Customers with our CNC router want to cut foam up to 25 mm thick, card, leather, rubber and cork, and a spinning cutter just tears them. Please design an oscillating tangential knife head: the blade shakes up and down while its edge is steered along the path, with no limit on turns. Stroke is 3 mm. I want 2,000 strokes a minute against 90 N, and a slow mode of 1,300 against 200 N. With the shaking off it must also bear 200 N for creasing, and users must be able to set the blade to its lowest point by hand for zeroing. Drag in the cut reaches about 30 N, on edges up to 4 mm off the shank's centre. Steer at 1,800 degrees a second, with no more than 1 degree of play either way.

It clamps in our 43 mm holder (20 mm of neck, put in from above) and takes 6 mm blade shanks, 50 g at most. Our hold-down foot has a 16 mm sleeve that should push on round the shaft and stay put. The router's 15-pin D-sub cable brings 30 V at 2 A, 5 V, step and direction, a mode signal and the stop loop, and wants one reference signal a turn, 240 degrees from working zero. Average draw should be about 40 W. An open stop loop must kill both motions. People will yank that cable, so allow 100 N. Keep the head within 110 x 60 x 185 mm without blade and cable, and under 1.3 kg.

It will run for hours in dusty workshops, and routine care has to be possible with a hex key and the head still in the router. We'd make about 300 a year, and parts and labour should stay under 400 euros. We have our own turning, milling and sheet work, and regular suppliers for casting, moulding, printing, grinding, heat treatment, finishing and circuit boards.

The designer's answer:

**What the blade asks of two motors**

1. *Stroke.* A 3 mm stroke is a 1.5 mm throw. In mid-stroke 90 N needs 90 x 1.5 mm = 0.135 N m, and 200 N needs 0.30 N m. At the dead centres the load has no lever, so creasing at 200 N needs bearings and not torque.
2. *Steering.* Drag asks 30 N x 4 mm = 0.12 N m.

**Turning the blade but not its oscillator**

3. *Fixed motors.* The whole oscillator could turn with the blade. But a motor of this power reaches 60 mm from the tool axis, so it would sweep a circle of over 120 mm in a head that may be 60 wide, and its cable would need slip rings. I fix both motors and turn only the shaft.
4. *Steering motor on the tool axis.* A belt drive would put a 42 mm motor beside the 50 mm block: 92 mm wide, or about 141 long. Above the block it costs only height, which the brief allows.
5. *A groove all round the shaft.* A connecting rod would need a swivel to let the shaft turn endlessly. Instead a 625 ball bearing, 16 mm across, runs in a 16.04 mm groove. It drives the shaft both ways and rolls when the blade steers.

**Carrying 200 N past a stepper**

6. *Shaft.* 16MnCr5, case-hardened for the rolling contact. The groove's core is 7 mm. The follower pushes 8.2 mm off the axis, so 200 N gives at most 1,640 N mm / 33.7 mm³ = 49 MPa of bending, plus 5 MPa of tension.
7. *Eccentric in its own bearing.* On the motor's 5 mm shaft, the follower would hang 21.8 mm out: 200 x 21.8 / 12.3 = 355 MPa, reversing with every turn. So a double-row 3801 bearing in the block carries the eccentric. An Oldham disc between hub and eccentric passes on torque and takes 0.3 mm of offset.
8. *Bushes.* The follower's tilt, 200 N x 8.2 mm, spread over 46 mm between bush centres, is 36 N. An oil-filled bronze bush takes it above the groove. Below is a long acetal bush, 25 mm of bore, in the neck.
9. *Stroke motor.* A NEMA 17 stepper, 30 long, with 0.9 mH, ordered with a short front shaft. At 2,000 rpm its reactance is 2π x 1,667 Hz x 0.9 mH = 9.4 ohm, which leaves an estimated 0.18 N m against 0.135 plus friction. A servo would serve the slow mode better, but two NEMA 17 steppers with one type of driver suit the 400 euros.

**Steering a shaft that slides**

10. *Motor.* A 38 mm long NEMA 17 drives directly: 0.24 N m running against 0.12.
11. *Coupling.* A bellows would have to stretch 3 mm at every stroke. An aluminium coupling with an acetal slider lets the shaft slide through on two flats. The slot's 0.1 mm of play over 17.4 mm gives 0.33 degrees each way, and the flats give 0.19. The flats are 4.2 and 6 mm from the axis, so the shaft goes in one way only.
12. *Reference.* A magnet in the slider passes a Hall switch once a turn. It sits 260 degrees from the blade screw, because the switch trips about 20 degrees early.

**One block from router to blade**

13. *Housing.* Aluminium 7075. The block weighs about 0.33 kg, and steel would add about 0.6 and break the mass limit. A casting would need tooling and still all the bores, so at 300 a year it is milled from bar.
14. *Neck end.* The retainer is 38 mm across its corners, so it passes the 43 mm holder. It shuts in a 16 x 5 O-ring, which holds the lower bush on its step and grips the foot's sleeve.
15. *Hand and grease access.* A knob on each motor's rear shaft turns that axis by hand, and the stroke motor's sets the dead centres. A cover on the front opens on the groove.

**Electronics and the yanked cable**

16. *Box.* It stands over the stroke motor, beside the steering motor, in space that the layout leaves free. It is printed in PA12, since two moulds would weigh on 300 heads a year. The fan draws air in through the lid, over the board and out towards the steering motor.
17. *Tug.* 100 N at the socket, 70 mm above the box's tipping edge, puts about 260 N on each upper box screw. A 2 mm steel plate spreads that over the plastic.
18. *Stop.* An open loop turns off a transistor in the 30 V rail and also drops both drivers' enable inputs, so it doesn't rely on software.
19. *Leads.* None crosses a moving joint. Steering leads pass a window and then a hook, stroke leads lie in an open notch and sensor leads in a slot. All end in plugs at the board.

**Making**

- Housing, motor flange (7075): milled. The housing's neck, thread and bush seats are turned in one chucking.
- Stroke shaft: turned, milled, case-hardened, ground.
- Eccentric (42CrMo4): turned on two centres, ground, dogs milled.
- Drive hub (11SMnPb30), coupling (6061): turned, then milled.
- Pilot ring, knobs (6061): turned.
- Lower bush (acetal): turned. Slider and drive disc (acetal): milled.
- Upper bush (sintered bronze): turned with sharp tools that leave the pores open.
- Retainer (stainless 303): turned, flats milled.
- Service cover (5052), clamp plate (S235): laser-cut.
- Box base and lid: nylon powder printing.
- Two circuit boards: etched and reflowed, then the through-hole sockets soldered.
- Bought: steppers, bearings, fan, switch, connectors, O-ring, magnet, clip, inserts, screws and nuts.

**Assembly**

1. Press in the upper bush and fit the sensor board.
2. Insert the shaft from below, then lower bush, retainer with O-ring, and blade screw.
3. Build flange, coupling, slider and knob on the steering motor. Lower it in, turn the shaft until its flats enter, and drive two screws from the back.
4. Screw on box base and clamp plate, with the steering and sensor leads brought through.
5. Fit the eccentric with its bearings, pin down, then pilot ring and disc.
6. Offer up the stroke motor with hub and knob. Drive its screws through the block from the far side.
7. Grease the groove and close the cover. Fit board, plugs and lid.

For service, four cover screws open the groove with the head in the router. I plan on grease every 50 hours.

**Check against the brief**

- Size: met. 98.5 x 50.7 x 167.5 mm, over the cover screws and with the blade shaft at its lowest.
- Mass: met. The design figure is 1.08 kg; a cautious sum of the pieces gives 1.16.
- 3 mm stroke: met, twice the eccentric's 1.5 mm throw.
- 90 N at 2,000 a minute, with a 50 g blade: to be tested; the motor's torque is an estimate.
- 200 N at 1,300: missed in mid-stroke. Even the holding torque gives only 0.26 N m / 1.5 mm = 173 N. The full force is there only towards the dead centres. Before release, the stroke motor and its driver must give way to a pair with over 0.30 N m plus friction at 1,300 a minute, and still 0.135 plus friction at 2,000. Whether a longer stepper or a servo does that within the 11.5 mm of length and 0.14 kg still free, the cable's 2 A and the 400 euros has to be worked out. The model still has the present stroke motor and driver.
- 200 N for creasing, zeroing by hand: met. The knob sets the top dead centre for creasing, where the load can't turn the cam, and the bottom one for zeroing. At rest the 625 carries about 380 N, and the two-row 3801 several times that.
- Endless steering: met, with no stop and no lead on the turning parts. 1,800 degrees a second, the 30 N of drag, 25 mm foam, card, leather, rubber and cork: to be tested.
- Steering play: met, about 0.5 degrees each way. The motor's lag under load comes on top.
- 43 mm holder, 6 mm shank, 15-pin cable: met, by a neck of 42.98 x 20 mm, a 6 H7 bore and a 15-contact D-sub. Grip on the foot: to be tested.
- Reference: to be tested. I expect some 2 degrees of spread, which the router's offset trims.
- 40 W: to be tested. Cutting takes 90 N x 6 mm x 33/s = 18 W, the stroke windings 8 and the fan 1, which leaves 13 for steering and losses.
- Stop loop, 100 N tug: to be tested.
- Hours of running: to be tested. The stroke driver's heat, at 2.8 A a phase in the fan-cooled box, has to be worked out first.
- Dust: to be tested. The ball bearings are sealed, but the lower bush has no wiper and the fan no filter. Both have to be designed in before release, unless the test shows that the head does without.
- Care in the router: met. The cover screws, above the holder, take a 2 mm hex key, and the blade screw, below it, a 2.5 mm one.
- 400 euros: not costed; parts and labour must be added up before release. NEMA 17 steppers, direct drives and a box without moulds serve it.

Trade-offs that I accept: there is no encoder, so lost steps show only at the next homing. There is no brake, so the blade can be turned with the power off. Bush play lets a blade tip 25 mm below the nose move about 0.1 mm sideways each way.

design.py (build123d, millimetres) builds the pieces and their assembly, and ends with product, the parts list, where each made piece names the folder of its shop programs. Its other words: bodies: what moves as one, the first standing still; joins: how the copies of a body hold; joints: a tree, each at 0 in the pose drawn; holds_by: the pair that keeps a setting, or hand, or load; flexible: thin and springy; followers: pushed along until they touch; cables: drawn only; order: each copy with the way it comes from, and how far; show: about six seconds of the product at work; stands: false if it is held, hung or bolted down; mounted: what a wall, door or bench holds; pushed: stays until it is moved on; part_of: the larger machine; yearly: how many are made in a year; spec: the ratings, loads, sizes and flows of such a product; drives: what moves each axis; tools: tool points with their payload. Part 1 of 2:

FILE: design.py
"""Oscillating tangential knife head for the 43 mm holder of a CNC router.

One stepper steers the blade. The other drives an eccentric, whose follower runs in a groove round the stroke shaft.
"""
import math

from build123d import *


UP = (Align.CENTER, Align.CENTER, Align.MIN)
DOWN = (Align.CENTER, Align.CENTER, Align.MAX)

# ---- Shop sizes
M3, M4, M5 = 3, 4, 5
M3_CLEAR, M3_BORE, M3_SINK = 3.4, 6, 6.8
LEAD_IN, DRILL_POINT = 0.3, 140
SLIP = 0.02  # pilots
RUN = 0.04  # metal running fits
PRINT_GAP = 0.25

# ---- Axes
THROW = 1.5  # half of the 3 mm stroke
CAM_DROP = 44.5  # cam axis under the top of the block
BLADE_ANGLE = -75  # the blade screw, from +X
HOME_ANGLE = 240  # from the working zero to where the reference switch trips
HALL_LEAD = 20  # homing anticlockwise, it trips so far before the magnet's middle; the router's offset trims the rest
BLADE_TO_MAGNET = HOME_ANGLE + HALL_LEAD

# ---- Steppers, NEMA 17
FRAME, FRAME_CORNERS, BOLT_SQUARE = 42.3, 54, 31
PILOT_D, PILOT_H, AXLE_D, AXLE_FLAT, REAR_AXLE = 22, 2, 5, 2, 13.5
MOTOR_THREAD, ROTOR_D = 4.5, 26
STEER_CAP, STEER_STACK = 10, 18
STROKE_CAP, STROKE_STACK = 9, 12
STEER_AXLE, STROKE_AXLE = 24, 6.5  # the second is ordered short and ends inside its hub, clear of the drive disc
STEER_LENGTH, STROKE_LENGTH = 2 * STEER_CAP + STEER_STACK, 2 * STROKE_CAP + STROKE_STACK
OUTLET = (1.5, 9.5, 3.5)  # lead outlet: height, width, length
STEER_OUTLET, STROKE_OUTLET = 33, 3.6  # from the motor's face
KNOB_D, KNOB_H, KNOB_EDGE, KNOB_ANGLE = 19, 8, 1, 23

# ---- Housing; depths count down from its top
BLOCK, BLOCK_H, MOTOR_FACE, LEDGE = 50, 67, 30, 19.5
HALF = BLOCK / 2
TOP_CHAMFER, LEFT_CHAMFER, RIGHT_CHAMFER, FOOT_CHAMFER = 2, 2, 3, 1
NECK_D, NECK_H, NECK_CHAMFER = 43, 20, 1  # Euro neck, 43 mm
NECK_END = BLOCK_H + NECK_H
POCKET, POCKET_R, POCKET_DEPTH = 40, 5.5, 22
CHAMBER_D, CHAMBER_ROOF, BUSH_STEP = 23, 29, 76
THREAD_D, THREAD_PITCH, THREAD_L, RELIEF_D = 30, 1, 8, 30.4
WINDOW_W, WINDOW_H, WINDOW_DEPTH = 22, 23, 28
CAM_WAY_D, CAM_WAY_END, MOTOR_WALL = 19.4, 3, 4
RECESS_W, RECESS_H, RECESS_R, RECESS_DEPTH = 43, 35, 4, 2
COVER_X = (MOTOR_FACE - HALF) / 2
COVER_T, COVER_GAP, COVER_SCREWS = 1, 0.25, (35, 27)
TAP_DEPTH = 6.5  # blind M3 threads
FLANGE_H, FLANGE_GRIP, KEY_HOLE = 9, 6, 4.5
FLANGE_SCREWS = [(-8, 5.7), (8, 5.7)]  # x and depth, in the back
BOX_SCREWS = [(side * y, depth) for side in (-1, 1) for y, depth in ((18, 5.5), (16.5, 13))]  # the upper two stand wider, clear of the motor flange
SIDE_WALL = HALF - POCKET / 2
LEAD_HOLE, LEAD_WAY, LEAD_Y, LEAD_DEPTH = 8.5, 4, 9, 13  # sensor leads

# ---- Retainer and bushes
RETAINER_AF, RETAINER_D, RETAINER_H, RETAINER_EDGE = 34, 38, 5, 0.5
RETAINER_BORE, RETAINER_MOUTH = 22, 0.8
UNDERCUT_D, UNDERCUT_W = 28.4, 2
ORING_BORE, ORING_CORD = 16, 5  # grips the sleeve of the hold-down foot
ORING_SEAT_D, ORING_LIP = 25.8, 1.3
ORING_Z = ORING_LIP - RETAINER_H + math.sqrt((ORING_CORD / 2) ** 2 - ((RETAINER_BORE - ORING_BORE - ORING_CORD) / 2) ** 2)  # it lies on the lip's edge
JOURNAL_D = 14
BUSH_BORE = 14.05  # as turned; the bronze bush closes by 0.025 when it is pressed in
BUSH_BODY, BUSH_MOUTH = 17.5, 1  # without the cam, the shaft rests on the bush 0.5 under its lowest place, where the follower finds the groove
BUSH_RIM_D, BUSH_RIM = 28, 2.7  # the rim stays 0.3 clear of the retainer
BUSH_NOSE_D, BUSH_TIP_D, BUSH_NOSE, BUSH_CONE = 21.8, 17.6, 8.5, 30  # the cone squeezes the O-ring by 15 %
SLEEVE_ROOM_D, SLEEVE_ROOM = 16.4, 2  # for the end of the foot's sleeve
GUIDE_D, GUIDE_L, GUIDE_RIM_D, GUIDE_RIM, GUIDE_PRESS = 18, 6.8, 21, 1, 0.04

# ---- Eccentric and its bearings (bore, outside, width, inner ring)
FOLLOWER = (5, 16, 5, 8.5)  # 625
SUPPORT = (12, 21, 7, 14.7)  # 3801; its two rows take the follower's load and its tilt
BEARING_PRESS = 0.006  # k5
ABUTMENT_L, SEAT_L, SHOULDER_D, SHOULDER_L = 0.8, 7.5, 6.2, 1
CLIP_GROOVE_D, CLIP_D, CLIP_T, CLIP_GROOVE_W, CLIP_EDGE = 3.2, 7, 0.6, 0.65, 1.1  # DIN 6799 E-clip
PIN_START = ABUTMENT_L + SEAT_L + SHOULDER_L
CLIP_START = PIN_START + FOLLOWER[2]
PIN_END = CLIP_START + CLIP_GROOVE_W + CLIP_EDGE

# ---- Oldham drive from the stroke motor, which gives the eccentric torque and nothing else
OLDHAM_FLOAT = 0.3  # the offset that this coupling and the steering's take
SET_GAP = 0.5  # both hubs are set against a feeler gauge on their motor's pilot
HUB_D, HUB_L, HUB_SCREW_L = 14.5, 4.5, 5
DOG_W, DOG_L, DOG_IN, DOG_PLAY = 3, 2.6, 4.3, 0.03
DISC_D, DISC_T, DISC_FLOAT = 15, 2.8, 0.2
HUB_DEPTH = PILOT_H + SET_GAP + HUB_L
CAM_DEPTH = HUB_DEPTH + DISC_T + DISC_FLOAT
SUPPORT_DEPTH = CAM_DEPTH + ABUTMENT_L + SUPPORT[2]
RING_D, RING_BORE, RING_DEPTH, RING_PILOT, RING_FLOAT = 25, 19, 11, 2.5, 0.05
RING_L = SUPPORT_DEPTH - SUPPORT[2] - RING_FLOAT

# ---- Stroke shaft; heights count up from its nose
NOSE_D, NOSE_L, NOSE_CHAMFER = 13.8, 15, 1.5
TOOL_BORE, BLADE_SCREW_Z, BLADE_SCREW_OUT = 6, 7, 9.3  # 6 mm blade shank, side lock
TOOL_DEPTH = 18
NOSE_DROP = NECK_END + RETAINER_H + NOSE_L
COLLAR_D, COLLAR_H, CORE_D, JOURNAL_R, ROOT_R, GROOVE_MOUTH = 22, 4, 7, 0.8, 0.5, 0.5
GROOVE_W = FOLLOWER[1] + RUN
GROOVE_LOW, GROOVE_HIGH = NOSE_DROP - CAM_DROP - GROOVE_W / 2, NOSE_DROP - CAM_DROP + GROOVE_W / 2
SHAFT_L, TANG_L, TANG_MOUTH, AXLE_ROOM = 96.5, 10, 0.5, 16
AXLE_ROOM_D = AXLE_D + 2 * OLDHAM_FLOAT
TANG_FLATS = ((1, 4.2), (-1, 6))  # side and distance from the axis: unequal, so that the shaft enters the slider one way only
TANG_PLAY = 0.03  # with the slider's own play, half a degree of backlash each way
TOP_Z = NOSE_DROP  # the nose is at z = 0 in mid-stroke
CAM_Z = TOP_Z - CAM_DROP

# ---- Coupling and reference sensor
COUPLING_D, COUPLING_H, COUPLING_HUB_D, COUPLING_HUB_H = 25, 9, 21, 7
COUPLING_DROP = PILOT_H + SET_GAP + COUPLING_HUB_H + COUPLING_H
COUPLING_SCREW_Z, COUPLING_SCREW_ANGLE, COUPLING_SCREW_L = 13, 65, 8
SLOT_W, SLOT_H, TEE_W, TEE_H, TANG_ROOM_D, TANG_ROOM = 18, 7, 20, 2, 15, 10
RIBS_W, RIB_PLAY, SLIDER_CORNER = 19.6, 0.05, 1.6
SLIDER_PLAY = 0.1  # the slider grows more than its slot when the motor warms them
SLIDER_W, SLIDER_H = SLOT_W - SLIDER_PLAY, SLOT_H - RIB_PLAY
MAGNET_D, MAGNET_H, MAGNET_R, MAGNET_FLOOR, MAGNET_PRESS = 3, 6, 9, 0.8, 0.1  # south pole down
PCB_T, PCB_HOLE, PCB_R = 1.6, 3.2, 1
SENSOR_X0, SENSOR_X1, SENSOR_W = 7.5, 19.5, 27
SENSOR_SCREWS = [(15.5, -9), (15.5, 0)]
SENSOR_SOCKET_X = 15

# ---- Electronics box: X across, Y up, Z out from the block
BOX_W, BOX_H, BOX_R, BOX_EDGE = 50, 72.5, 3, 2
BASE_H, LID_H, WALL = 14, 15, 2
BOX_D = BASE_H + LID_H
BOX_RISE = BOX_H / 2 - LEDGE  # its middle above the top of the block
CORNER_SCREWS = (BOX_W - 2 * BOX_R, BOX_H - 2 * BOX_R)
HEAD_ROOM_D, HEAD_ROOM = 7, 2
CORNER_PILOT, CORNER_DEPTH, CORNER_PAD, CORNER_PAD_H, POST_OPENING = 2.4, 12.5, 1.8, 2, 2.6
LIP_T, LIP_L, LIP_H = 1.2, 50, 2
MOUNT_PAD_L, MOUNT_PAD_H, PLATE_L, PLATE_T, COLLAR_WALL = 18, 3.2, 15.5, 2, 1
BOARD_BOSS_D, INSERT_D, INSERT_L, INSERT_DEPTH = 8.5, 4, 4, 5.5
VENTS, VENT_W, VENT_H, VENT_PITCH, VENT_Y = 7, 16, 2, 3.6, -2  # air outlet
PLUG_WINDOW = (14, 9)  # passes the steering motor's plug
LEAD_NOTCH_X, LEAD_NOTCH_Z = -5.5, 6  # for the stroke motor's leads
HOOK_X, HOOK_W, HOOK_L, HOOK_T, HOOK_GAP = 12.5, 3, 11, 1.5, 3  # keeps the steering leads down while the board goes in
GRILLE_IN, GRILLE_OUT, SPOKES, SPOKE_W, GRILLE_R = 11, 19, 14, 1.5, 0.5
FAN, FAN_T, FAN_SCREWS, FAN_THROAT, FAN_HUB, FAN_BLADES = 40, 10, 32, 38, 21, 7  # 40 mm fan
FAN_Z = BOX_D - WALL - FAN_T
SWITCH_AT, BEZEL_T = (-3.3, -27.2), 1
BEZEL, BEZEL_EDGE = (21, 15), 0.8
ROCKER, ROCKER_LOW, ROCKER_HIGH, ROCKER_ANGLE = (15.4, 11.2), 1.7, 4, 16
SWITCH_BODY, SWITCH_BARB, TAB_PITCH, TAB = (19, 12.7, 11), 0.8, 7, (0.8, 4.8, 6)

# ---- Socket: D-sub, shell size A, 15 contacts
DSUB_Z, DSUB_FLANGE, DSUB_POSTS = 15.25, (39.2, 12.5, 1), 33.3
DSUB_SHELL, DSUB_R, DSUB_PITCH, DSUB_ROWS = (24.7, 7.9, 6), 2.3, 2.77, 2.84
POST_AF, POST_H = 5, 5
DSUB_BACK, DSUB_BODY, DSUB_EAR, DSUB_EAR_DROP = 4, (26, 13.2), 2.4, 10.12  # the housing is as wide as the flange

# ---- Control board, in the box's X and Y
BOARD_TOP = DSUB_Z - DSUB_FLANGE[1] / 2
BOARD_W, BOARD_Y0, BOARD_Y1, BOARD_NOTCH = 45, -24, 34, (3.8, 4.1)
BOARD_SCREWS = [(x, -11) for x in (-18.5, 18.5)]
EAR_SCREWS = [(x * DSUB_POSTS / 2, BOX_H / 2 - DSUB_EAR_DROP) for x in (-1, 1)]
STEER_SOCKET, STROKE_SOCKET = (10.5, 15.25), (6, 0.3)  # their mouths
SIDE_NOTCH = (3, 11.5)  # steering leads and cooling air
SOCKETS_Y, SWITCH_SOCKET_X, REFERENCE_SOCKET_X, FAN_SOCKET_X = -22.8, -10.5, 12.7, 19
# Plug families: pitch, width beyond the outer ways, height, depth, plug out of the mouth
EH, PH, SH = (2.5, 5, 4.2, 8.2, 2), (2, 3.9, 4.8, 7.6, 2), (1, 3, 2.9, 4.25, 2)  # JST EH, PH and SH
PLUG_GRIP = 0.04  # their friction lock


# ---------------------------------------------------------------- shared features
def turned(points, mode=Mode.ADD):
    """Revolves an outline of (radius, z) about Z, in the part that is being built."""
    with BuildSketch(Plane.XZ, mode=Mode.PRIVATE) as outline:
        Polygon(*points, align=None)
    revolve(outline.sketch, Axis.Z, mode=mode)


def bore(plane, spots, d, depth, mouth=0.0):
    """Holes that go into the face whose outward normal is the plane's Z; mouth is a 45 degree chamfer."""
    with Locations(plane), Locations(*spots):
        Cylinder(d / 2, depth, align=DOWN, mode=Mode.SUBTRACT)
        if mouth:
            Cone(d / 2, d / 2 + mouth, mouth, align=DOWN, mode=Mode.SUBTRACT)


def square(w, h, x=0.0, y=0.0):
    return [(x + i * w / 2, y + j * h / 2) for i in (-1, 1) for j in (-1, 1)]


def radial(angle, r, z):
    """A plane on a round piece's side, with its Z pointing outward."""
    way = Vector(math.cos(math.radians(angle)), math.sin(math.radians(angle)), 0)
    return Plane(way * r + Vector(0, 0, z), x_dir=(0, 0, 1), z_dir=way)


BOLTS = square(BOLT_SQUARE, BOLT_SQUARE)
COVER_HOLES = square(*COVER_SCREWS)
BLOCK_OUTLINE = [(x, side * y) for side in (-1, 1) for x, y in [(-HALF, HALF - LEFT_CHAMFER), (LEFT_CHAMFER - HALF, HALF), (MOTOR_FACE - RIGHT_CHAMFER, HALF), (MOTOR_FACE, HALF - RIGHT_CHAMFER)][::-side]]


# ---------------------------------------------------------------- made pieces
def make_housing():
    """Block with neck. Origin: the tool axis on the top face."""
    front = Plane((0, -HALF, -CAM_DROP), x_dir=(1, 0, 0), z_dir=(0, -1, 0))
    left = Plane((-HALF, 0, -CAM_DROP), x_dir=(0, -1, 0), z_dir=(-1, 0, 0))
    motor_face = Plane.YZ.offset(MOTOR_FACE).shift_origin((MOTOR_FACE, 0, -CAM_DROP))
    box_face = Plane.YZ.offset(HALF)
    back = Plane((0, HALF, 0), x_dir=(1, 0, 0), z_dir=(0, 1, 0))
    with BuildPart() as head:
        Box(BLOCK, BLOCK, LEDGE, align=DOWN)
        chamfer(head.faces().sort_by(Axis.Z)[-1].edges(), TOP_CHAMFER)
        with Locations((COVER_X, 0, -LEDGE)):
            Box(HALF + MOTOR_FACE, BLOCK, BLOCK_H - LEDGE, align=DOWN)
    with BuildPart() as housing:
        with BuildSketch():
            Polygon(*BLOCK_OUTLINE, align=None)
        extrude(amount=-BLOCK_H)
        chamfer(housing.faces().sort_by(Axis.Z)[0].edges(), FOOT_CHAMFER)
        add(head.part, mode=Mode.INTERSECT)
        neck = (NECK_D - SLIP) / 2
        turned([(0, -BLOCK_H), (0, -NECK_END), (neck - NECK_CHAMFER, -NECK_END), (neck, NECK_CHAMFER - NECK_END), (neck, -BLOCK_H)])
        # Pocket for the motor flange, the coupling and the sensor
        with BuildSketch():
            RectangleRounded(POCKET, POCKET, POCKET_R)
        extrude(amount=-POCKET_DEPTH, mode=Mode.SUBTRACT)
        chamfer(housing.faces().sort_by(Axis.Z)[-1].inner_wires()[0].edges(), LEAD_IN)
        bore(Plane.XY.offset(-POCKET_DEPTH), SENSOR_SCREWS, M3, TAP_DEPTH)
        # Retainer thread, cam chamber and both bush seats on one axis
        thread, chamber, guide = THREAD_D / 2, CHAMBER_D / 2, GUIDE_D / 2
        turned([(0, -NECK_END), (thread, -NECK_END), (thread, THREAD_L - NECK_END), (RELIEF_D / 2, THREAD_L - NECK_END), (RELIEF_D / 2, -BUSH_STEP),
                (chamber + LEAD_IN, -BUSH_STEP), (chamber, LEAD_IN - BUSH_STEP), (chamber, -CHAMBER_ROOF), (guide + LEAD_IN, -CHAMBER_ROOF),
                (guide, LEAD_IN - CHAMBER_ROOF), (guide, -POCKET_DEPTH), (0, -POCKET_DEPTH)], Mode.SUBTRACT)
        # Cover recess and the greasing window behind it
        with BuildSketch(front):
            with Locations((COVER_X, 0)):
                RectangleRounded(RECESS_W, RECESS_H, RECESS_R)
        extrude(amount=-RECESS_DEPTH, mode=Mode.SUBTRACT)
        with BuildSketch(front):
            RectangleRounded(WINDOW_W, WINDOW_H, POCKET_R)
        extrude(amount=-WINDOW_DEPTH, mode=Mode.SUBTRACT)
        bore(front.offset(-RECESS_DEPTH), square(*COVER_SCREWS, COVER_X), M3, TAP_DEPTH)
        # Stroke motor: H7 seats of the pilot ring and the support bearing; NEMA 17 screws, driven from the far side
        bore(motor_face, [(0, 0)], RING_D, RING_DEPTH, LEAD_IN)
        bore(motor_face.offset(-RING_DEPTH), [(0, 0)], SUPPORT[1], SUPPORT_DEPTH - RING_DEPTH, LEAD_IN)
        bore(motor_face, [(0, 0)], CAM_WAY_D, MOTOR_FACE - CAM_WAY_END)
        bore(motor_face, BOLTS, M3_CLEAR, MOTOR_WALL)
        bore(left, BOLTS, M3_BORE, HALF + MOTOR_FACE - MOTOR_WALL, LEAD_IN)
        # Two flush screws in the back hold the steering motor's flange
        bore(back, FLANGE_SCREWS, M3_CLEAR, SIDE_WALL, (M3_SINK - M3_CLEAR) / 2)
        # Behind the box: its screws and the sensor leads
        bore(box_face, [(y, -depth) for y, depth in BOX_SCREWS], M3, TAP_DEPTH)
        bore(box_face, [(LEAD_Y, -LEAD_DEPTH)], LEAD_HOLE, SIDE_WALL, LEAD_IN)
    return housing.part


def make_motor_flange():
    """Carries the steering motor; it is drawn against the pocket's back wall, and the slider takes the offset that is left"""
    with BuildPart() as flange:
        with BuildSketch():
            with Locations((0, RUN / 2)):
                RectangleRounded(POCKET - RUN, POCKET - RUN, POCKET_R + LEAD_IN)
        extrude(amount=-FLANGE_H)
        chamfer(flange.faces().sort_by(Axis.Z)[0].edges(), LEAD_IN)
        bore(Plane.XY, [(0, 0)], PILOT_D, FLANGE_H, LEAD_IN)  # NEMA 17 pilot
        bore(Plane.XY, BOLTS, M3_CLEAR, FLANGE_H)
        bore(Plane((0, 0, -FLANGE_H), x_dir=(1, 0, 0), z_dir=(0, 0, -1)), BOLTS, M3_BORE, FLANGE_H - FLANGE_GRIP)
        back = Plane((0, POCKET / 2, 0), x_dir=(1, 0, 0), z_dir=(0, 1, 0))
        bore(back, FLANGE_SCREWS, M3, TAP_DEPTH)
        bore(back, [(0, COUPLING_DROP - COUPLING_SCREW_Z)], KEY_HOLE, POCKET / 2)  # to the coupling's set screw
    return flange.part


def make_stroke_shaft():
    """Holds the blade; the follower runs between its collars. Origin: the nose."""
    nose, journal, collar, core = NOSE_D / 2, (JOURNAL_D - RUN) / 2, COLLAR_D / 2, CORE_D / 2
    under, over, tool, e = GROOVE_LOW - COLLAR_H, GROOVE_HIGH + COLLAR_H, TOOL_BORE / 2, LEAD_IN
    with BuildPart() as shaft:
        turned([(0, 0), (nose - NOSE_CHAMFER, 0), (nose, NOSE_CHAMFER), (nose, NOSE_L), (journal, NOSE_L), (journal, under),
                (collar - e, under), (collar, under + e), (collar, GROOVE_LOW - GROOVE_MOUTH), (collar - GROOVE_MOUTH, GROOVE_LOW), (core, GROOVE_LOW),
                (core, GROOVE_HIGH), (collar - GROOVE_MOUTH, GROOVE_HIGH), (collar, GROOVE_HIGH + GROOVE_MOUTH),
                (collar, over - e), (collar - e, over), (journal, over), (journal, SHAFT_L - 2 * e), (journal - 2 * e, SHAFT_L), (0, SHAFT_L)])
        for z, r, size in ((under, journal, JOURNAL_R), (over, journal, JOURNAL_R), (GROOVE_LOW, core, ROOT_R), (GROOVE_HIGH, core, ROOT_R)):
            fillet([c for c in shaft.edges().filter_by(GeomType.CIRCLE) if (c.arc_center - Vector(0, 0, z)).length + abs(c.radius - r) < 1e-6], size)
        # Two flats with lead-ins run in the slider; the motor's axle dips in between them
        with BuildSketch(Plane.XZ):
            for side, flat in TANG_FLATS:
                x = side * (flat - TANG_PLAY / 2)
                with Locations((x + side * JOURNAL_D / 2, SHAFT_L)):
                    RectangleRounded(JOURNAL_D, 2 * TANG_L, ROOT_R)
                with Locations((x, SHAFT_L)):
                    RegularPolygon(TANG_MOUTH, 4)
        extrude(amount=JOURNAL_D, both=True, mode=Mode.SUBTRACT)
        bore(Plane.XY.offset(SHAFT_L), [(0, 0)], AXLE_ROOM_D, AXLE_ROOM, LEAD_IN)
        # 6 H7 for the blade's shank, with its side screw
        turned([(0, 0), (tool + e, 0), (tool, e), (tool, TOOL_DEPTH), (0, TOOL_DEPTH + tool / math.tan(math.radians(DRILL_POINT / 2)))], Mode.SUBTRACT)
        bore(radial(BLADE_TO_MAGNET, nose, BLADE_SCREW_Z), [(0, 0)], M5, nose)
    return shaft.part


def dogs():
    """Two dogs for the drive disc, on the Y axis under z = 0."""
    w, e = (DOG_W - DOG_PLAY) / 2, LEAD_IN
    with BuildPart(mode=Mode.PRIVATE) as pair:
        with BuildSketch(Plane.XZ):
            Polygon((-w, 0), (-w, e - DOG_L), (e - w, -DOG_L), (w - e, -DOG_L), (w, e - DOG_L), (w, 0), align=None)
        extrude(amount=HUB_D, both=True)
        Cylinder(HUB_D / 2, DOG_L, align=DOWN, mode=Mode.INTERSECT)
        Box(DOG_W, 2 * DOG_IN, DOG_L, align=DOWN, mode=Mode.SUBTRACT)
    return pair.part


def make_eccentric():
    """Dogs, bearing seat and offset pin. Origin: the foot of the dogs"""
    seat, pin, end, e = (SUPPORT[0] + BEARING_PRESS) / 2, (FOLLOWER[0] + BEARING_PRESS) / 2, ABUTMENT_L + SEAT_L, LEAD_IN
    with BuildPart() as eccentric:
        turned([(0, 0), (HUB_D / 2, 0), (HUB_D / 2, ABUTMENT_L), (seat, ABUTMENT_L), (seat, end - e), (seat - e, end), (0, end)])
        add(dogs())
        with Locations((THROW, 0, end)):
            Cylinder(SHOULDER_D / 2, SHOULDER_L, align=UP)
        with Locations((THROW, 0, PIN_START)):
            Cylinder(pin, PIN_END - PIN_START, align=UP)
        chamfer(eccentric.faces().sort_by(Axis.Z)[-1].edges(), e)
        with BuildSketch(Plane.XY.offset(CLIP_START)), Locations((THROW, 0)):
            Circle(SHOULDER_D / 2)
            Circle(CLIP_GROOVE_D / 2, mode=Mode.SUBTRACT)
        extrude(amount=CLIP_GROOVE_W, mode=Mode.SUBTRACT)
    return eccentric.part


def make_drive_hub():
    """On the flat of the stroke motor's axle. Origin: the foot of the dogs"""
    with BuildPart() as hub:
        Cylinder(HUB_D / 2, HUB_L, align=UP)
        chamfer(hub.faces().sort_by(Axis.Z)[-1].edges(), LEAD_IN)
        add(dogs())
        bore(Plane.XY.offset(HUB_L), [(0, 0)], AXLE_D, HUB_L, LEAD_IN)
        bore(radial(90, HUB_D / 2, HUB_L / 2), [(0, 0)], M3, HUB_D / 2)
    return hub.part


def make_drive_disc():
    """The hub's dogs slide in two of its slots, the eccentric's in the other two"""
    with BuildPart() as disc:
        with BuildSketch():
            Circle(DISC_D / 2)
            with PolarLocations(DOG_IN - OLDHAM_FLOAT + DISC_D / 2, 4):
                SlotCenterToCenter(DISC_D, DOG_W, mode=Mode.SUBTRACT)
        extrude(amount=DISC_T)
    return disc.part


def make_pilot_ring():
    """Centres the stroke motor by its NEMA 17 pilot, and keeps the support bearing on its shoulder. Origin: the inner end"""
    outside, inside, e = (RING_D - SLIP) / 2, RING_BORE / 2, LEAD_IN
    with BuildPart() as ring:
        turned([(inside, 0), (outside - e, 0), (outside, e), (outside, RING_L), (inside, RING_L)])
        bore(Plane.XY.offset(RING_L), [(0, 0)], PILOT_D, RING_PILOT, e)
    return ring.part


def make_coupling():
    """Hub of the steering's Oldham coupling; the slider floats along X in its T-slot. Origin: the underside"""
    body, hub, top, e = COUPLING_D / 2, COUPLING_HUB_D / 2, COUPLING_H + COUPLING_HUB_H, LEAD_IN
    with BuildPart() as coupling:
        turned([(0, 0), (body, 0), (body, COUPLING_H - e), (body - e, COUPLING_H), (hub, COUPLING_H), (hub, top - e), (hub - e, top), (0, top)])
        Box(COUPLING_D, SLOT_W, SLOT_H, align=UP, mode=Mode.SUBTRACT)
        with Locations((0, 0, SLOT_H)):
            Box(COUPLING_D, TEE_W, TEE_H, align=DOWN, mode=Mode.SUBTRACT)
        Cylinder(TANG_ROOM_D / 2, TANG_ROOM, align=UP, mode=Mode.SUBTRACT)
        bore(Plane.XY.offset(top), [(0, 0)], AXLE_D, top, e)
        bore(radial(COUPLING_SCREW_ANGLE, hub, COUPLING_SCREW_Z), [(0, 0)], M4, hub)
    return coupling.part


def make_slider():
    """Runs dry on the shaft's flats, along the stroke and along Y, and carries the reference magnet. Origin: the underside"""
    (_, near), (_, far) = TANG_FLATS
    with BuildPart() as slider:
        Box(COUPLING_D, SLIDER_W, SLIDER_H, align=UP)
        with Locations((0, 0, SLOT_H - TEE_H)):
            Box(COUPLING_D, RIBS_W, TEE_H - RIB_PLAY, align=UP)
        Cylinder(COUPLING_D / 2, SLIDER_H, align=UP, mode=Mode.INTERSECT)
        # A D-shaped window: the corners of the wide flat don't pass its round side
        with BuildSketch() as window:
            Circle(TANG_ROOM_D / 2)
            Rectangle(near, TANG_ROOM_D, align=(Align.MIN, Align.CENTER))
            with Locations(((near - far) / 2, 0)):
                Rectangle(near + far, 2 * TANG_ROOM_D, mode=Mode.INTERSECT)
            fillet([v for v in window.vertices() if abs(v.X) > SLIDER_CORNER], SLIDER_CORNER)
        extrude(amount=SLIDER_H, mode=Mode.SUBTRACT)
        chamfer(slider.faces().sort_by(Axis.Z)[0].inner_wires()[0].edges(), TANG_MOUTH)
        bore(Plane.XY.offset(SLIDER_H), [(MAGNET_R, 0)], MAGNET_D - MAGNET_PRESS, SLIDER_H - MAGNET_FLOOR, LEAD_IN)
    return slider.part


def make_lower_bush():
    """The plain bearing in the neck; the O-ring under its cone presses it on its step with about 100 N. Origin: the face of its rim that bears there."""
    inside, body, rim, nose, tip, room, e = BUSH_BORE / 2, (CHAMBER_D - SLIP) / 2, BUSH_RIM_D / 2, BUSH_NOSE_D / 2, BUSH_TIP_D / 2, SLEEVE_ROOM_D / 2, LEAD_IN
    end, rise = -BUSH_RIM - BUSH_NOSE, (nose - tip) * math.tan(math.radians(BUSH_CONE))
    with BuildPart() as bush:
        turned([(room, end), (tip, end), (nose, end + rise), (nose, -BUSH_RIM), (rim, -BUSH_RIM), (rim, 0), (body, 0), (body, BUSH_BODY - e), (body - e, BUSH_BODY),
                (inside + BUSH_MOUTH, BUSH_BODY), (inside, BUSH_BODY - BUSH_MOUTH), (inside, end + SLEEVE_ROOM + e), (inside + e, end + SLEEVE_ROOM), (room, end + SLEEVE_ROOM)])
    return bush.part


def make_upper_bush():
    """Takes the tilt that the follower puts on the shaft"""
    inside, body, rim, e = BUSH_BORE / 2, (GUIDE_D + GUIDE_PRESS) / 2, GUIDE_RIM_D / 2, LEAD_IN
    with BuildPart() as bush:
        turned([(inside + e, -GUIDE_RIM), (rim, -GUIDE_RIM), (rim, 0), (body, 0), (body, GUIDE_L - e), (body - e, GUIDE_L), (inside, GUIDE_L), (inside, e - GUIDE_RIM)])
    return bush.part


def make_retainer():
    """Its lip carries the O-ring, and through that the lower bush. Origin: the face that seats on the neck."""
    inside, head, thread, undercut, seat = RETAINER_BORE / 2, RETAINER_D / 2, THREAD_D / 2, UNDERCUT_D / 2, ORING_SEAT_D / 2
    low, lip, tip = -RETAINER_H, ORING_LIP - RETAINER_H, 0.7 * THREAD_PITCH
    with BuildPart() as retainer:
        turned([(inside + RETAINER_MOUTH, low), (head - RETAINER_EDGE, low), (head, low + RETAINER_EDGE), (head, 0), (undercut, 0), (undercut, UNDERCUT_W),
                (thread, UNDERCUT_W), (thread, THREAD_L - tip), (thread - tip, THREAD_L), (seat + LEAD_IN, THREAD_L), (seat, THREAD_L - LEAD_IN),
                (seat, lip), (inside, lip), (inside, low + RETAINER_MOUTH)])
        with BuildSketch():
            RegularPolygon(RETAINER_AF / 2, 6, major_radius=False)  # 34 mm spanner
        extrude(amount=THREAD_L, both=True, mode=Mode.INTERSECT)
    return retainer.part


def make_knob():
    with BuildPart() as knob:
        Cylinder(KNOB_D / 2, KNOB_H, align=UP)
        fillet(knob.edges().filter_by(GeomType.CIRCLE), KNOB_EDGE)
        bore(Plane.XY.offset(KNOB_H), [(0, 0)], AXLE_D, KNOB_H, LEAD_IN)
        bore(Plane((0, 0, 0), z_dir=(0, 0, -1)), [(0, 0)], AXLE_D, KNOB_H, LEAD_IN)
        bore(radial(0, KNOB_D / 2, KNOB_H / 2), [(0, 0)], M3, KNOB_D / 2)
    return knob.part


def make_service_cover():
    with BuildPart() as cover:
        with BuildSketch():
            RectangleRounded(RECESS_W - 2 * COVER_GAP, RECESS_H - 2 * COVER_GAP, RECESS_R)
            with Locations(*COVER_HOLES):
                Circle(M3_CLEAR / 2, mode=Mode.SUBTRACT)
        extrude(amount=COVER_T)
    return cover.part


def box_room(pad=0.0):
    """The inside of the box, less its four corner posts."""
    with BuildSketch(mode=Mode.PRIVATE) as room:
        Rectangle(BOX_W - 2 * WALL, BOX_H - 2 * WALL)
        with Locations(*square(BOX_W, BOX_H)):
            RectangleRounded(4 * BOX_R + 2 * pad, 4 * BOX_R + 2 * pad, BOX_R + pad, mode=Mode.SUBTRACT)
    return room.sketch


def cut_socket_window():
    """The way for the socket's housing, through the top wall and past two posts, which it lays open to their screws."""
    top, high = Plane((0, BOX_H / 2, DSUB_Z), x_dir=(1, 0, 0), z_dir=(0, 1, 0)), DSUB_FLANGE[1] + 2 * PRINT_GAP
    with Locations(top):
        Box(DSUB_FLANGE[0] + 2 * PRINT_GAP, high, 2 * BOX_R, align=DOWN, mode=Mode.SUBTRACT)
    with Locations(top.offset(-BOX_R)):
        Box(CORNER_SCREWS[0], high, POST_OPENING, mode=Mode.SUBTRACT)


BOX_MOUNTS = [(y, -depth - BOX_RISE) for y, depth in BOX_SCREWS]
STEER_LEADS_Y = STEER_OUTLET - BOX_RISE
SENSOR_LEADS_Y = -LEAD_DEPTH - BOX_RISE
PLATE_Y0 = WALL + PRINT_GAP - BOX_H / 2


def lead_slot(width):
    """From the sensor's leads down to the edge of the box, so that they are laid in and not threaded."""
    with BuildSketch(mode=Mode.PRIVATE) as slot:
        with Locations((LEAD_Y, SENSOR_LEADS_Y - LEAD_DEPTH / 2)):
            SlotCenterToCenter(LEAD_DEPTH, width, rotation=90)
    return slot.sketch


def make_box_base():
    """The shell on the block. Origin: the middle of its back."""
    seat, seam = BOARD_TOP - PCB_T, Plane.XY.offset(BASE_H)
    with BuildPart() as base:
        with BuildSketch():
            RectangleRounded(BOX_W, BOX_H, BOX_R)
        extrude(amount=BASE_H)
        fillet(base.faces().sort_by(Axis.Z)[0].edges(), BOX_EDGE)
        extrude(Plane.XY.offset(WALL) * box_room(), BASE_H, dir=(0, 0, 1), mode=Mode.SUBTRACT)
        cut_socket_window()
        # The lid's screws take hold under the socket's level
        bore(seam, square(*CORNER_SCREWS), M3_CLEAR, BASE_H - BOARD_TOP + PRINT_GAP)
        bore(seam, square(*CORNER_SCREWS), CORNER_PILOT, CORNER_DEPTH)
        # A pad from wall to wall lies under the clamp plate, and bosses carry the board
        with Locations((0, WALL + (MOUNT_PAD_L - BOX_H) / 2, WALL)):
            Box(BOX_W - 2 * WALL, MOUNT_PAD_L, MOUNT_PAD_H - WALL, align=UP)
        bore(Plane.XY.offset(MOUNT_PAD_H), BOX_MOUNTS, M3_CLEAR, MOUNT_PAD_H)
        with Locations(*BOARD_SCREWS, *EAR_SCREWS):
            with Locations((0, 0, WALL)):
                Cylinder(BOARD_BOSS_D / 2, seat - WALL, align=UP)
        bore(Plane.XY.offset(seat), BOARD_SCREWS + EAR_SCREWS, INSERT_D, INSERT_DEPTH)
        # Air outlet toward the steering motor, and window and hook for its leads
        with BuildSketch():
            with Locations((0, VENT_Y)), GridLocations(0, VENT_PITCH, 1, VENTS):
                SlotOverall(VENT_W, VENT_H)
            with Locations((0, STEER_LEADS_Y)):
                RectangleRounded(*PLUG_WINDOW, 1)
        extrude(amount=MOUNT_PAD_H, mode=Mode.SUBTRACT)
        with Locations((HOOK_X, STEER_SOCKET[1] + (HOOK_T - HOOK_L) / 2, WALL)):
            Box(HOOK_W, HOOK_T, HOOK_GAP, align=UP)
        with Locations((HOOK_X, STEER_SOCKET[1], WALL + HOOK_GAP)):
            Box(HOOK_W, HOOK_L, HOOK_T, align=UP)
        # A slotted spigot locates the box; it and its collar keep the sensor's leads off the block and the plate
        with Locations((LEAD_Y, SENSOR_LEADS_Y)):
            Cylinder(LEAD_HOLE / 2 - PRINT_GAP, SIDE_WALL, align=DOWN)
            Cylinder(LEAD_WAY / 2 + COLLAR_WALL, MOUNT_PAD_H + PLATE_T, align=UP)
        extrude(lead_slot(LEAD_WAY), BASE_H, both=True, mode=Mode.SUBTRACT)
        # The stroke motor's leads come in by a notch that is open while the lid is off
        with Locations(((LEAD_NOTCH_X + LEAD_Y) / 2, (WALL - BOX_H) / 2, LEAD_NOTCH_Z)):
            Box(LEAD_Y - LEAD_NOTCH_X, WALL, BASE_H, align=UP, mode=Mode.SUBTRACT)
    return base.part


def make_clamp_plate():
    """Spreads the four box screws over the plastic, from wall to wall. Origin: as the base's, on its pad"""
    with BuildPart() as plate:
        with BuildSketch():
            with Locations((0, PLATE_Y0 + PLATE_L / 2)):
                Rectangle(BOX_W - 2 * (WALL + PRINT_GAP), PLATE_L)
            add(box_room(PRINT_GAP), mode=Mode.INTERSECT)
            add(lead_slot(LEAD_WAY + 2 * (COLLAR_WALL + PRINT_GAP)), mode=Mode.SUBTRACT)
            with Locations(*BOX_MOUNTS):
                Circle(M3_CLEAR / 2, mode=Mode.SUBTRACT)
        extrude(amount=PLATE_T)
    return plate.part


def make_box_lid():
    """The shell with grille and switch. Origin: as the base's."""
    ceiling, face = BOX_D - WALL, Plane.XY.offset(BOX_D)
    with BuildSketch() as grille:
        Circle(GRILLE_OUT)
        Circle(GRILLE_IN, mode=Mode.SUBTRACT)
        with PolarLocations(GRILLE_IN, SPOKES, 90):
            Rectangle(2 * GRILLE_IN - 2, SPOKE_W, mode=Mode.SUBTRACT)
        fillet([v for v in grille.vertices() if abs(v.Y) > SPOKE_W / 2], GRILLE_R)
    with BuildPart() as lid:
        with BuildSketch(Plane.XY.offset(BASE_H)):
            RectangleRounded(BOX_W, BOX_H, BOX_R)
        extrude(amount=LID_H)
        fillet(lid.faces().sort_by(Axis.Z)[-1].edges(), BOX_EDGE)
        extrude(Plane.XY.offset(BASE_H) * box_room(), ceiling - CORNER_PAD_H - BASE_H, dir=(0, 0, 1), mode=Mode.SUBTRACT)
        extrude(Plane.XY.offset(BASE_H) * box_room(CORNER_PAD), ceiling - BASE_H, dir=(0, 0, 1), mode=Mode.SUBTRACT)
        cut_socket_window()
        # Two lips locate it in the base
        inner = BOX_W / 2 - WALL
        with BuildSketch(Plane.XZ):
            Polygon((inner - PRINT_GAP - LIP_T, BASE_H - LIP_H), (inner - PRINT_GAP - LEAD_IN, BASE_H - LIP_H), (inner - PRINT_GAP, BASE_H - LIP_H + LEAD_IN), (inner - PRINT_GAP, BASE_H),
                    (inner, BASE_H), (inner, BASE_H + 2 * LIP_H), (inner - PRINT_GAP - LIP_T, BASE_H + LIP_H), align=None)
            mirror(about=Plane.YZ)
        extrude(amount=LIP_L / 2, both=True)
        bore(face, square(*CORNER_SCREWS), HEAD_ROOM_D, HEAD_ROOM)
        bore(face, square(*CORNER_SCREWS), M3_CLEAR, LID_H)
        bore(face, square(FAN_SCREWS, FAN_SCREWS), M3_CLEAR, WALL)
        extrude(face * grille.sketch, WALL, dir=(0, 0, -1), mode=Mode.SUBTRACT)
        with Locations((*SWITCH_AT, BOX_D)):
            Box(SWITCH_BODY[0] + 2 * PRINT_GAP, SWITCH_BODY[1] + 2 * PRINT_GAP, WALL, align=DOWN, mode=Mode.SUBTRACT)
    return lid.part


def make_control_board():
    """Two stepper drivers, controller, stop switch and fan output"""
    with BuildPart() as board:
        with BuildSketch() as outline:
            with Locations((0, (BOARD_Y0 + BOARD_Y1) / 2)):
                Rectangle(BOARD_W, BOARD_Y1 - BOARD_Y0)
            with Locations((-BOARD_W / 2, BOARD_Y1), (BOARD_W / 2, BOARD_Y1)):
                Rectangle(2 * BOARD_NOTCH[0], 2 * BOARD_NOTCH[1], mode=Mode.SUBTRACT)
            with Locations((BOARD_W / 2, STEER_SOCKET[1])):
                Rectangle(2 * SIDE_NOTCH[0], SIDE_NOTCH[1], mode=Mode.SUBTRACT)
            fillet(outline.vertices(), PCB_R)
        extrude(amount=PCB_T)
        bore(Plane.XY.offset(PCB_T), BOARD_SCREWS + EAR_SCREWS, PCB_HOLE, PCB_T)
    return board.part


def make_sensor_board():
    """Hall switch under the slider's magnet. Origin: the tool axis"""
    with BuildPart() as board:
        with BuildSketch():
            with Locations(((SENSOR_X0 + SENSOR_X1) / 2, 0)):
                RectangleRounded(SENSOR_X1 - SENSOR_X0, SENSOR_W, PCB_R)
        extrude(amount=PCB_T)
        bore(Plane.XY.offset(PCB_T), SENSOR_SCREWS, PCB_HOLE, PCB_T)
    return board.part


# ---------------------------------------------------------------- bought units
def make_motor_slice(z0, length, inside, outlet=None):
    """End cap or lamination stack of a stepper. Origin: the motor's face, with the body toward +Z."""
    with BuildPart() as part:
        with BuildSketch(Plane.XY.offset(z0)):
            Rectangle(FRAME, FRAME)
            Circle(FRAME_CORNERS / 2, mode=Mode.INTERSECT)
        extrude(amount=length)
        if z0 == 0:
            Cylinder((PILOT_D - SLIP) / 2, PILOT_H, align=DOWN)
            bore(Plane((0, 0, 0), x_dir=(1, 0, 0), z_dir=(0, 0, -1)), BOLTS, M3, MOTOR_THREAD + 1)
        if outlet:
            with Locations(((FRAME + OUTLET[0]) / 2, 0, outlet)):
                Box(*OUTLET)
        bore(Plane.XY.offset(z0 + length), [(0, 0)], inside, length + PILOT_H)
    return part.part


def make_rotor(axle, cap, stack):
    with BuildPart() as rotor:
        with Locations((0, 0, -axle)):
            Cylinder(AXLE_D / 2, axle + 2 * cap + stack + REAR_AXLE, align=UP)
        with Locations((0, 0, cap + RUN)):
            Cylinder(ROTOR_D / 2, stack - 2 * RUN, align=UP)
        with Locations((AXLE_FLAT + AXLE_D / 2, 0, -axle)):
            Box(AXLE_D, AXLE_D, axle - PILOT_H - 1, align=UP, mode=Mode.SUBTRACT)
    return rotor.part


def make_inner_ring(size):
    with BuildPart() as ring:
        Cylinder(size[3] / 2, size[2], align=UP)
        Cylinder(size[0] / 2, size[2], align=UP, mode=Mode.SUBTRACT)
        chamfer(ring.edges().filter_by(GeomType.CIRCLE).group_by(SortBy.RADIUS)[0], 0.2)
    return ring.part


def make_outer_ring(size):
    with BuildPart() as ring:
        Cylinder(size[1] / 2, size[2], align=UP)
        chamfer(ring.edges().filter_by(GeomType.CIRCLE), LEAD_IN)
        Cylinder(size[3] / 2 + RUN, size[2], align=UP, mode=Mode.SUBTRACT)
    return ring.part


def make_oring():
    with BuildPart() as ring:
        Torus((ORING_BORE + ORING_CORD) / 2, ORING_CORD / 2)
    return ring.part


def make_magnet():
    with BuildPart() as magnet:
        Cylinder(MAGNET_D / 2, MAGNET_H, align=UP)
    return magnet.part


def make_fan_frame():
    """Origin: the middle of its outlet side."""
    with BuildPart() as frame:
        with BuildSketch():
            RectangleRounded(FAN, FAN, 3)
            Circle(FAN_THROAT / 2, mode=Mode.SUBTRACT)
        extrude(amount=FAN_T)
        with BuildSketch():
            Circle(FAN_HUB / 2)
            with PolarLocations(FAN / 4, 4):
                Rectangle(FAN_THROAT / 2, 2)
        extrude(amount=1.5)
        Cylinder(2, FAN_T - 3, align=UP)
        bore(Plane.XY.offset(FAN_T), square(FAN_SCREWS, FAN_SCREWS), M3_CLEAR, FAN_T)
    return frame.part


def make_fan_wheel():
    with BuildPart() as wheel:
        with PolarLocations(0, FAN_BLADES), Locations(Location((FAN_THROAT / 2 - 5.8, 0, FAN_T / 2 + 0.6), (40, 0, 0))):
            Box(9.2, 9.5, 0.8)
        with Locations((0, 0, 1.7)):
            Cylinder(FAN_HUB / 2, FAN_T - 2.3, align=UP)
        Cylinder(2 + RUN, FAN_T - 3 + RUN, align=UP, mode=Mode.SUBTRACT)
    return wheel.part


def make_switch_body():
    """Snap-in rocker switch. Origin: the panel's face."""
    w, h, deep = SWITCH_BODY
    with BuildPart() as body:
        Box(*BEZEL, BEZEL_T, align=UP)
        chamfer(body.faces().sort_by(Axis.Z)[-1].edges(), BEZEL_EDGE)
        Box(w, h, deep, align=DOWN)
        with BuildSketch(Plane.XZ):
            Polygon((w / 2, -WALL), (w / 2, -WALL - 4), (w / 2 + SWITCH_BARB, -WALL), align=None)
            mirror(about=Plane.YZ)
        extrude(amount=3, both=True)
        with Locations((0, 0, BEZEL_T)):
            Box(ROCKER[0] + 1, ROCKER[1] + 0.2, 6, align=DOWN, mode=Mode.SUBTRACT)
        Cylinder(0.75, h, rotation=(90, 0, 0))
        with Locations((-TAB_PITCH / 2, 0, -deep), (TAB_PITCH / 2, 0, -deep)):
            Box(*TAB, align=DOWN)
    return body.part


def make_rocker():
    w = ROCKER[0] / 2
    with BuildPart() as rocker:
        with BuildSketch(Plane.XZ):
            Polygon((-w, 0), (0, -2), (w, -2), (w, ROCKER_LOW), (0, ROCKER_LOW), (0.8 - w, ROCKER_HIGH), align=None)
            Circle(0.8, mode=Mode.SUBTRACT)
        extrude(amount=ROCKER[1] / 2, both=True)
    return rocker.part


def d_outline(less=0.0):
    with BuildSketch(mode=Mode.PRIVATE) as outline:
        Trapezoid(DSUB_SHELL[0] + 0.8 - 2 * less, DSUB_SHELL[1] - 2 * less, 80)
        fillet(outline.vertices(), DSUB_R - less)
    return outline.sketch


def make_socket_shell():
    """Origin: the face of the flange; the board lies toward +Y."""
    with BuildPart() as shell:
        with BuildSketch():
            RectangleRounded(*DSUB_FLANGE[:2], 1)
        extrude(amount=-DSUB_FLANGE[2])
        extrude(d_outline(), DSUB_SHELL[2])
        fillet(shell.faces().sort_by(Axis.Z)[-1].edges(), 0.6)
        fillet(shell.faces().filter_by(Plane.XY).sort_by(Axis.Z)[1].inner_wires()[0].edges(), 0.8)
        extrude(d_outline(0.7), DSUB_SHELL[2], both=True, mode=Mode.SUBTRACT)
    return shell.part


def make_socket_insert():
    w, h, t = DSUB_FLANGE
    with BuildPart() as insert:
        extrude(Plane.XY.offset(-t) * d_outline(0.7), DSUB_SHELL[2] + t)
        for row, count in ((-1, 8), (1, 7)):
            bore(Plane.XY.offset(DSUB_SHELL[2]), [((k - (count - 1) / 2) * DSUB_PITCH, row * DSUB_ROWS / 2) for k in range(count)], 1.1, 5, 0.3)
        with Locations((0, 0, -t)):
            Box(w, h, DSUB_BACK, align=DOWN)
            Box(DSUB_BODY[0], h, DSUB_BODY[1] - t, align=DOWN)
        with Locations((0, (h - DSUB_EAR) / 2, -DSUB_EAR_DROP)):
            Box(w, DSUB_EAR, 6)
        with Locations((0, (h - DSUB_EAR) / 2, -t)):
            Box(w, DSUB_EAR, DSUB_EAR_DROP, align=DOWN)
        bore(Plane((0, h / 2, -DSUB_EAR_DROP), x_dir=(1, 0, 0), z_dir=(0, 1, 0)), [(x, 0) for x, _ in EAR_SCREWS], PCB_HOLE, DSUB_EAR)
    return insert.part


def make_jack_post():
    with BuildPart() as post:
        with BuildSketch():
            RegularPolygon(POST_AF / 2, 6, major_radius=False)
        extrude(amount=POST_H)
        bore(Plane.XY.offset(POST_H), [(0, 0)], 2.5, POST_H - 1)
    return post.part


def make_header(family, ways):
    """Board socket with a key slot. Origin: the middle of its mouth, which faces +Z; the key faces +Y."""
    pitch, ends, high, deep, _ = family
    wide = (ways - 1) * pitch + ends
    with BuildPart() as header:
        Box(wide, high, deep, align=DOWN)
        Box(wide - 1, high - 1, 0.7 * deep, align=DOWN, mode=Mode.SUBTRACT)
        with Locations((0, high / 2, 0)):
            Box(pitch, high / 2, 0.7 * deep, align=DOWN, mode=Mode.SUBTRACT)
    return header.part

def make_plug(family, ways):
    pitch, ends, high, deep, out = family
    wide = (ways - 1) * pitch + ends
    with BuildPart() as plug:
        Box(wide - 1 + PLUG_GRIP, high - 1, 0.7 * deep, align=DOWN)
        with Locations((0, high / 4, 0)):
            Box(pitch, high / 2, 0.7 * deep, align=DOWN)
        Box(wide, high - 1, out, align=UP)
    return plug.part


# ---------------------------------------------------------------- standard parts
def key_socket(top, af, depth):
    with BuildSketch(Plane.XY.offset(top), mode=Mode.PRIVATE) as key:
        RegularPolygon(af / 2, 6, major_radius=False)
    extrude(key.sketch, -depth, mode=Mode.SUBTRACT)


def shank(d, length):
    tip = 0.12 * d
    return [(0, -length), (d / 2 - tip, -length), (d / 2, tip - length)]


def make_button_screw(length):
    """ISO 7380, M3."""
    with BuildPart() as screw:
        with BuildSketch(Plane.XZ):
            with BuildLine():
                Polyline((1.25, 1.65), (0, 1.65), *shank(M3, length), (M3 / 2, 0), (2.85, 0), (2.85, 0.25))
                RadiusArc((2.85, 0.25), (1.25, 1.65), -3)
            make_face()
        revolve(axis=Axis.Z)
        key_socket(1.65, 2, 1.1)
    return screw.part


def make_cap_screw(length):
    """ISO 4762, M3."""
    with BuildPart() as screw:
        turned([*shank(M3, length), (M3 / 2, 0), (2.75, 0), (2.75, 2.7), (2.5, 3), (0, 3)])
        key_socket(3, 2.5, 1.65)
    return screw.part


def make_sunk_screw(length):
    """ISO 10642, M3."""
    with BuildPart() as screw:
        turned([*shank(M3, length), (M3 / 2, -1.86), (3.36, 0), (0, 0)])
        key_socket(0, 2, 1.3)
    return screw.part


def make_set_screw(d, length):
    """ISO 4026."""
    with BuildPart() as screw:
        turned([*shank(d, length), (d / 2, -0.08 * d), (0.42 * d, 0), (0, 0)])
        key_socket(0, d / 2, 0.39 * length)
    return screw.part


def make_nut():
    """ISO 4032, M3."""
    with BuildPart() as nut:
        turned([(M3 / 2, 0), (2.7, 0), (3.2, 0.34), (3.2, 2.06), (2.7, 2.4), (M3 / 2, 2.4)])
        with BuildSketch():
            RegularPolygon(2.75, 6, major_radius=False)
        extrude(amount=2.4, mode=Mode.INTERSECT)
    return nut.part


def make_clip():
    """DIN 6799; its mouth faces +X."""
    with BuildPart() as clip:
        with BuildSketch():
            Circle(CLIP_D / 2)
            Circle(CLIP_GROOVE_D / 2, mode=Mode.SUBTRACT)
            Rectangle(CLIP_D, 2.7, align=(Align.MIN, Align.CENTER), mode=Mode.SUBTRACT)
        extrude(amount=CLIP_T)
    return clip.part


def make_insert():
    with BuildPart() as insert:
        Cylinder(INSERT_D / 2, INSERT_L, align=DOWN)
        Cylinder(M3 / 2, INSERT_L, align=DOWN, mode=Mode.SUBTRACT)
    return insert.part


# ---------------------------------------------------------------- places
FLIP = Rot(180, 0, 0)
TOP = Pos(0, 0, TOP_Z)
STEERED = Rot(0, 0, BLADE_ANGLE - BLADE_TO_MAGNET)
COUPLING = Pos(0, 0, TOP_Z - COUPLING_DROP) * STEERED
TOP_KNOB = Pos(0, 0, TOP_Z + STEER_LENGTH + REAR_AXLE - KNOB_H) * Rot(0, 0, BLADE_ANGLE + 180)
SIDE = Plane((MOTOR_FACE, 0, CAM_Z), x_dir=(0, 0, 1), z_dir=(1, 0, 0)).location
SIDE_KNOB = SIDE * Pos(0, 0, STROKE_LENGTH + REAR_AXLE - KNOB_H) * Rot(0, 0, KNOB_ANGLE)
HUB = SIDE * Pos(0, 0, -HUB_DEPTH)
CAM = Plane((MOTOR_FACE - CAM_DEPTH, 0, CAM_Z), x_dir=(0, 1, 0), z_dir=(-1, 0, 0)).location
COVER = Plane((COVER_X, RECESS_DEPTH - HALF, CAM_Z), x_dir=(1, 0, 0), z_dir=(0, -1, 0)).location
SENSOR = Pos(0, 0, TOP_Z - POCKET_DEPTH)
BOX = Plane((HALF, 0, TOP_Z + BOX_RISE), x_dir=(0, 1, 0), z_dir=(1, 0, 0)).location
DSUB = BOX * Plane((0, BOX_H / 2, DSUB_Z), x_dir=(1, 0, 0), z_dir=(0, 1, 0)).location
SWITCH = BOX * Pos(*SWITCH_AT, BOX_D)


def mouth(family, x, y, way=(0, -1)):
    """A side-entry socket on the control board, and the way that it opens."""
    return BOX * Plane((x, y, BOARD_TOP + family[2] / 2), x_dir=(-way[1], way[0], 0), z_dir=(*way, 0)).location


STEER_MOUTH, STROKE_MOUTH = mouth(PH, *STEER_SOCKET, (1, 0)), mouth(EH, *STROKE_SOCKET)
SWITCH_MOUTH, FAN_MOUTH = mouth(PH, SWITCH_SOCKET_X, SOCKETS_Y), mouth(SH, FAN_SOCKET_X, SOCKETS_Y)
SENSOR_MOUTHS = [SENSOR * Pos(SENSOR_SOCKET_X, LEAD_Y, PCB_T + SH[3]) * Rot(0, 0, 90), mouth(SH, REFERENCE_SOCKET_X, SOCKETS_Y)]

if __name__ == "__main__":
    knob, jack_post, nut, insert = make_knob(), make_jack_post(), make_nut(), make_insert()
    cover_screw, short_screw, socket_screw, box_screw, fan_screw, lid_screw = (make_button_screw(length) for length in (5, 6, 8, 10, 16, 25))
    steer_screw, stroke_screw, sunk_screw = make_cap_screw(10), make_cap_screw(8), make_sunk_screw(10)
    knob_screw = make_set_screw(M3, 6)
    sensor_socket, sensor_plug = make_header(SH, 3), make_plug(SH, 3)
    assembly = Compound(children=[
        TOP * make_housing(),  # Housing-1
        TOP * Pos(0, 0, -CHAMBER_ROOF) * make_upper_bush(),  # Upper bush-1
        TOP * Pos(0, 0, -BUSH_STEP) * make_lower_bush(),  # Lower bush-1
        TOP * Pos(0, 0, -NECK_END) * make_retainer(),  # Retainer-1
        TOP * Pos(0, 0, ORING_Z - NECK_END) * make_oring(),  # O-ring-1
        STEERED * make_stroke_shaft(),  # Stroke shaft-1
        STEERED * radial(BLADE_TO_MAGNET, BLADE_SCREW_OUT, BLADE_SCREW_Z).location * make_set_screw(M5, 6),  # Blade screw-1
        TOP * make_motor_slice(0, STEER_CAP, AXLE_D + RUN),  # Steering front cap-1
        TOP * make_motor_slice(STEER_CAP, STEER_STACK, ROTOR_D + 0.4),  # Steering stator-1
        TOP * make_motor_slice(STEER_CAP + STEER_STACK, STEER_CAP, AXLE_D + RUN, STEER_OUTLET),  # Steering rear cap-1
        TOP * STEERED * Rot(0, 0, COUPLING_SCREW_ANGLE) * make_rotor(STEER_AXLE, STEER_CAP, STEER_STACK),  # Steering rotor-1
        TOP * make_motor_flange(),  # Motor flange-1
        *[TOP * Pos(x, y, -FLANGE_GRIP) * FLIP * steer_screw for x, y in BOLTS],  # Steering motor screw
        *[TOP * Pos(x, HALF, -depth) * Rot(-90, 0, 0) * sunk_screw for x, depth in FLANGE_SCREWS],  # Flange screw
        COUPLING * make_coupling(),  # Coupling-1
        COUPLING * make_slider(),  # Slider-1
        COUPLING * Pos(MAGNET_R, 0, MAGNET_FLOOR) * make_magnet(),  # Magnet-1
        COUPLING * radial(COUPLING_SCREW_ANGLE, AXLE_FLAT + COUPLING_SCREW_L, COUPLING_SCREW_Z).location * make_set_screw(M4, COUPLING_SCREW_L),  # Hub screw-1
        SIDE * make_motor_slice(0, STROKE_CAP, AXLE_D + RUN, STROKE_OUTLET),  # Stroke front cap-1
        SIDE * make_motor_slice(STROKE_CAP, STROKE_STACK, ROTOR_D + 0.4),  # Stroke stator-1
        SIDE * make_motor_slice(STROKE_CAP + STROKE_STACK, STROKE_CAP, AXLE_D + RUN),  # Stroke rear cap-1
        SIDE * Rot(0, 0, 90) * make_rotor(STROKE_AXLE, STROKE_CAP, STROKE_STACK),  # Stroke rotor-1
        *[SIDE * Pos(x, y, -MOTOR_WALL) * FLIP * stroke_screw for x, y in BOLTS],  # Stroke motor screw
        SIDE * Pos(0, 0, -RING_L) * make_pilot_ring(),  # Pilot ring-1
        HUB * make_drive_hub(),  # Drive hub-1
        HUB * radial(90, AXLE_FLAT + HUB_SCREW_L, HUB_L / 2).location * make_set_screw(M3, HUB_SCREW_L),  # Drive screw-1
        HUB * Pos(0, 0, -DISC_T - DISC_FLOAT / 2) * make_drive_disc(),  # Drive disc-1
        CAM * make_eccentric(),  # Eccentric-1
        CAM * Pos(0, 0, ABUTMENT_L) * make_inner_ring(SUPPORT),  # Support inner ring-1
        CAM * Pos(0, 0, ABUTMENT_L) * make_outer_ring(SUPPORT),  # Support outer ring-1
        CAM * Pos(THROW, 0, PIN_START) * make_inner_ring(FOLLOWER),  # Follower inner ring-1
        CAM * Pos(THROW, 0, PIN_START) * make_outer_ring(FOLLOWER),  # Follower outer ring-1
        CAM * Pos(THROW, 0, CLIP_START) * make_clip(),  # Follower clip-1
        *[place * knob for place in (TOP_KNOB, SIDE_KNOB)],  # Knob
        *[place * radial(0, AXLE_D / 2 + 6, KNOB_H / 2).location * knob_screw for place in (TOP_KNOB, SIDE_KNOB)],  # Knob screw
        COVER * make_service_cover(),  # Service cover-1
        *[COVER * Pos(x, y, COVER_T) * cover_screw for x, y in COVER_HOLES],  # Cover screw
        SENSOR * make_sensor_board(),  # Sensor board-1
        *[SENSOR * Pos(x, y, PCB_T) * short_screw for x, y in SENSOR_SCREWS],  # Sensor screw
        BOX * make_box_base(),  # Box base-1
        BOX * Pos(0, 0, MOUNT_PAD_H) * make_clamp_plate(),  # Clamp plate-1
        *[BOX * Pos(x, y, MOUNT_PAD_H + PLATE_T) * box_screw for x, y in BOX_MOUNTS],  # Box screw
        *[BOX * Pos(x, y, BOARD_TOP - PCB_T) * insert for x, y in BOARD_SCREWS + EAR_SCREWS],  # Insert
        BOX * Pos(0, 0, BOARD_TOP - PCB_T) * make_control_board(),  # Control board-1
        *[BOX * Pos(x, y, BOARD_TOP) * short_screw for x, y in BOARD_SCREWS],  # Board screw
        *[BOX * Pos(x, y, BOARD_TOP + DSUB_EAR) * socket_screw for x, y in EAR_SCREWS],  # Socket screw
        DSUB * make_socket_shell(),  # Socket shell-1
        DSUB * make_socket_insert(),  # Socket insert-1
        *[DSUB * Pos(x, 0, 0) * jack_post for x, _ in EAR_SCREWS],  # Jack post
        STEER_MOUTH * make_header(PH, 4),  # Motor socket-1
        STEER_MOUTH * make_plug(PH, 4),  # Motor plug-1
        STROKE_MOUTH * make_header(EH, 4),  # Stroke socket-1
        STROKE_MOUTH * make_plug(EH, 4),  # Stroke plug-1
        SWITCH_MOUTH * make_header(PH, 2),  # Switch socket-1
        SWITCH_MOUTH * make_plug(PH, 2),  # Switch plug-1
        FAN_MOUTH * make_header(SH, 2),  # Fan socket-1
        FAN_MOUTH * make_plug(SH, 2),  # Fan plug-1
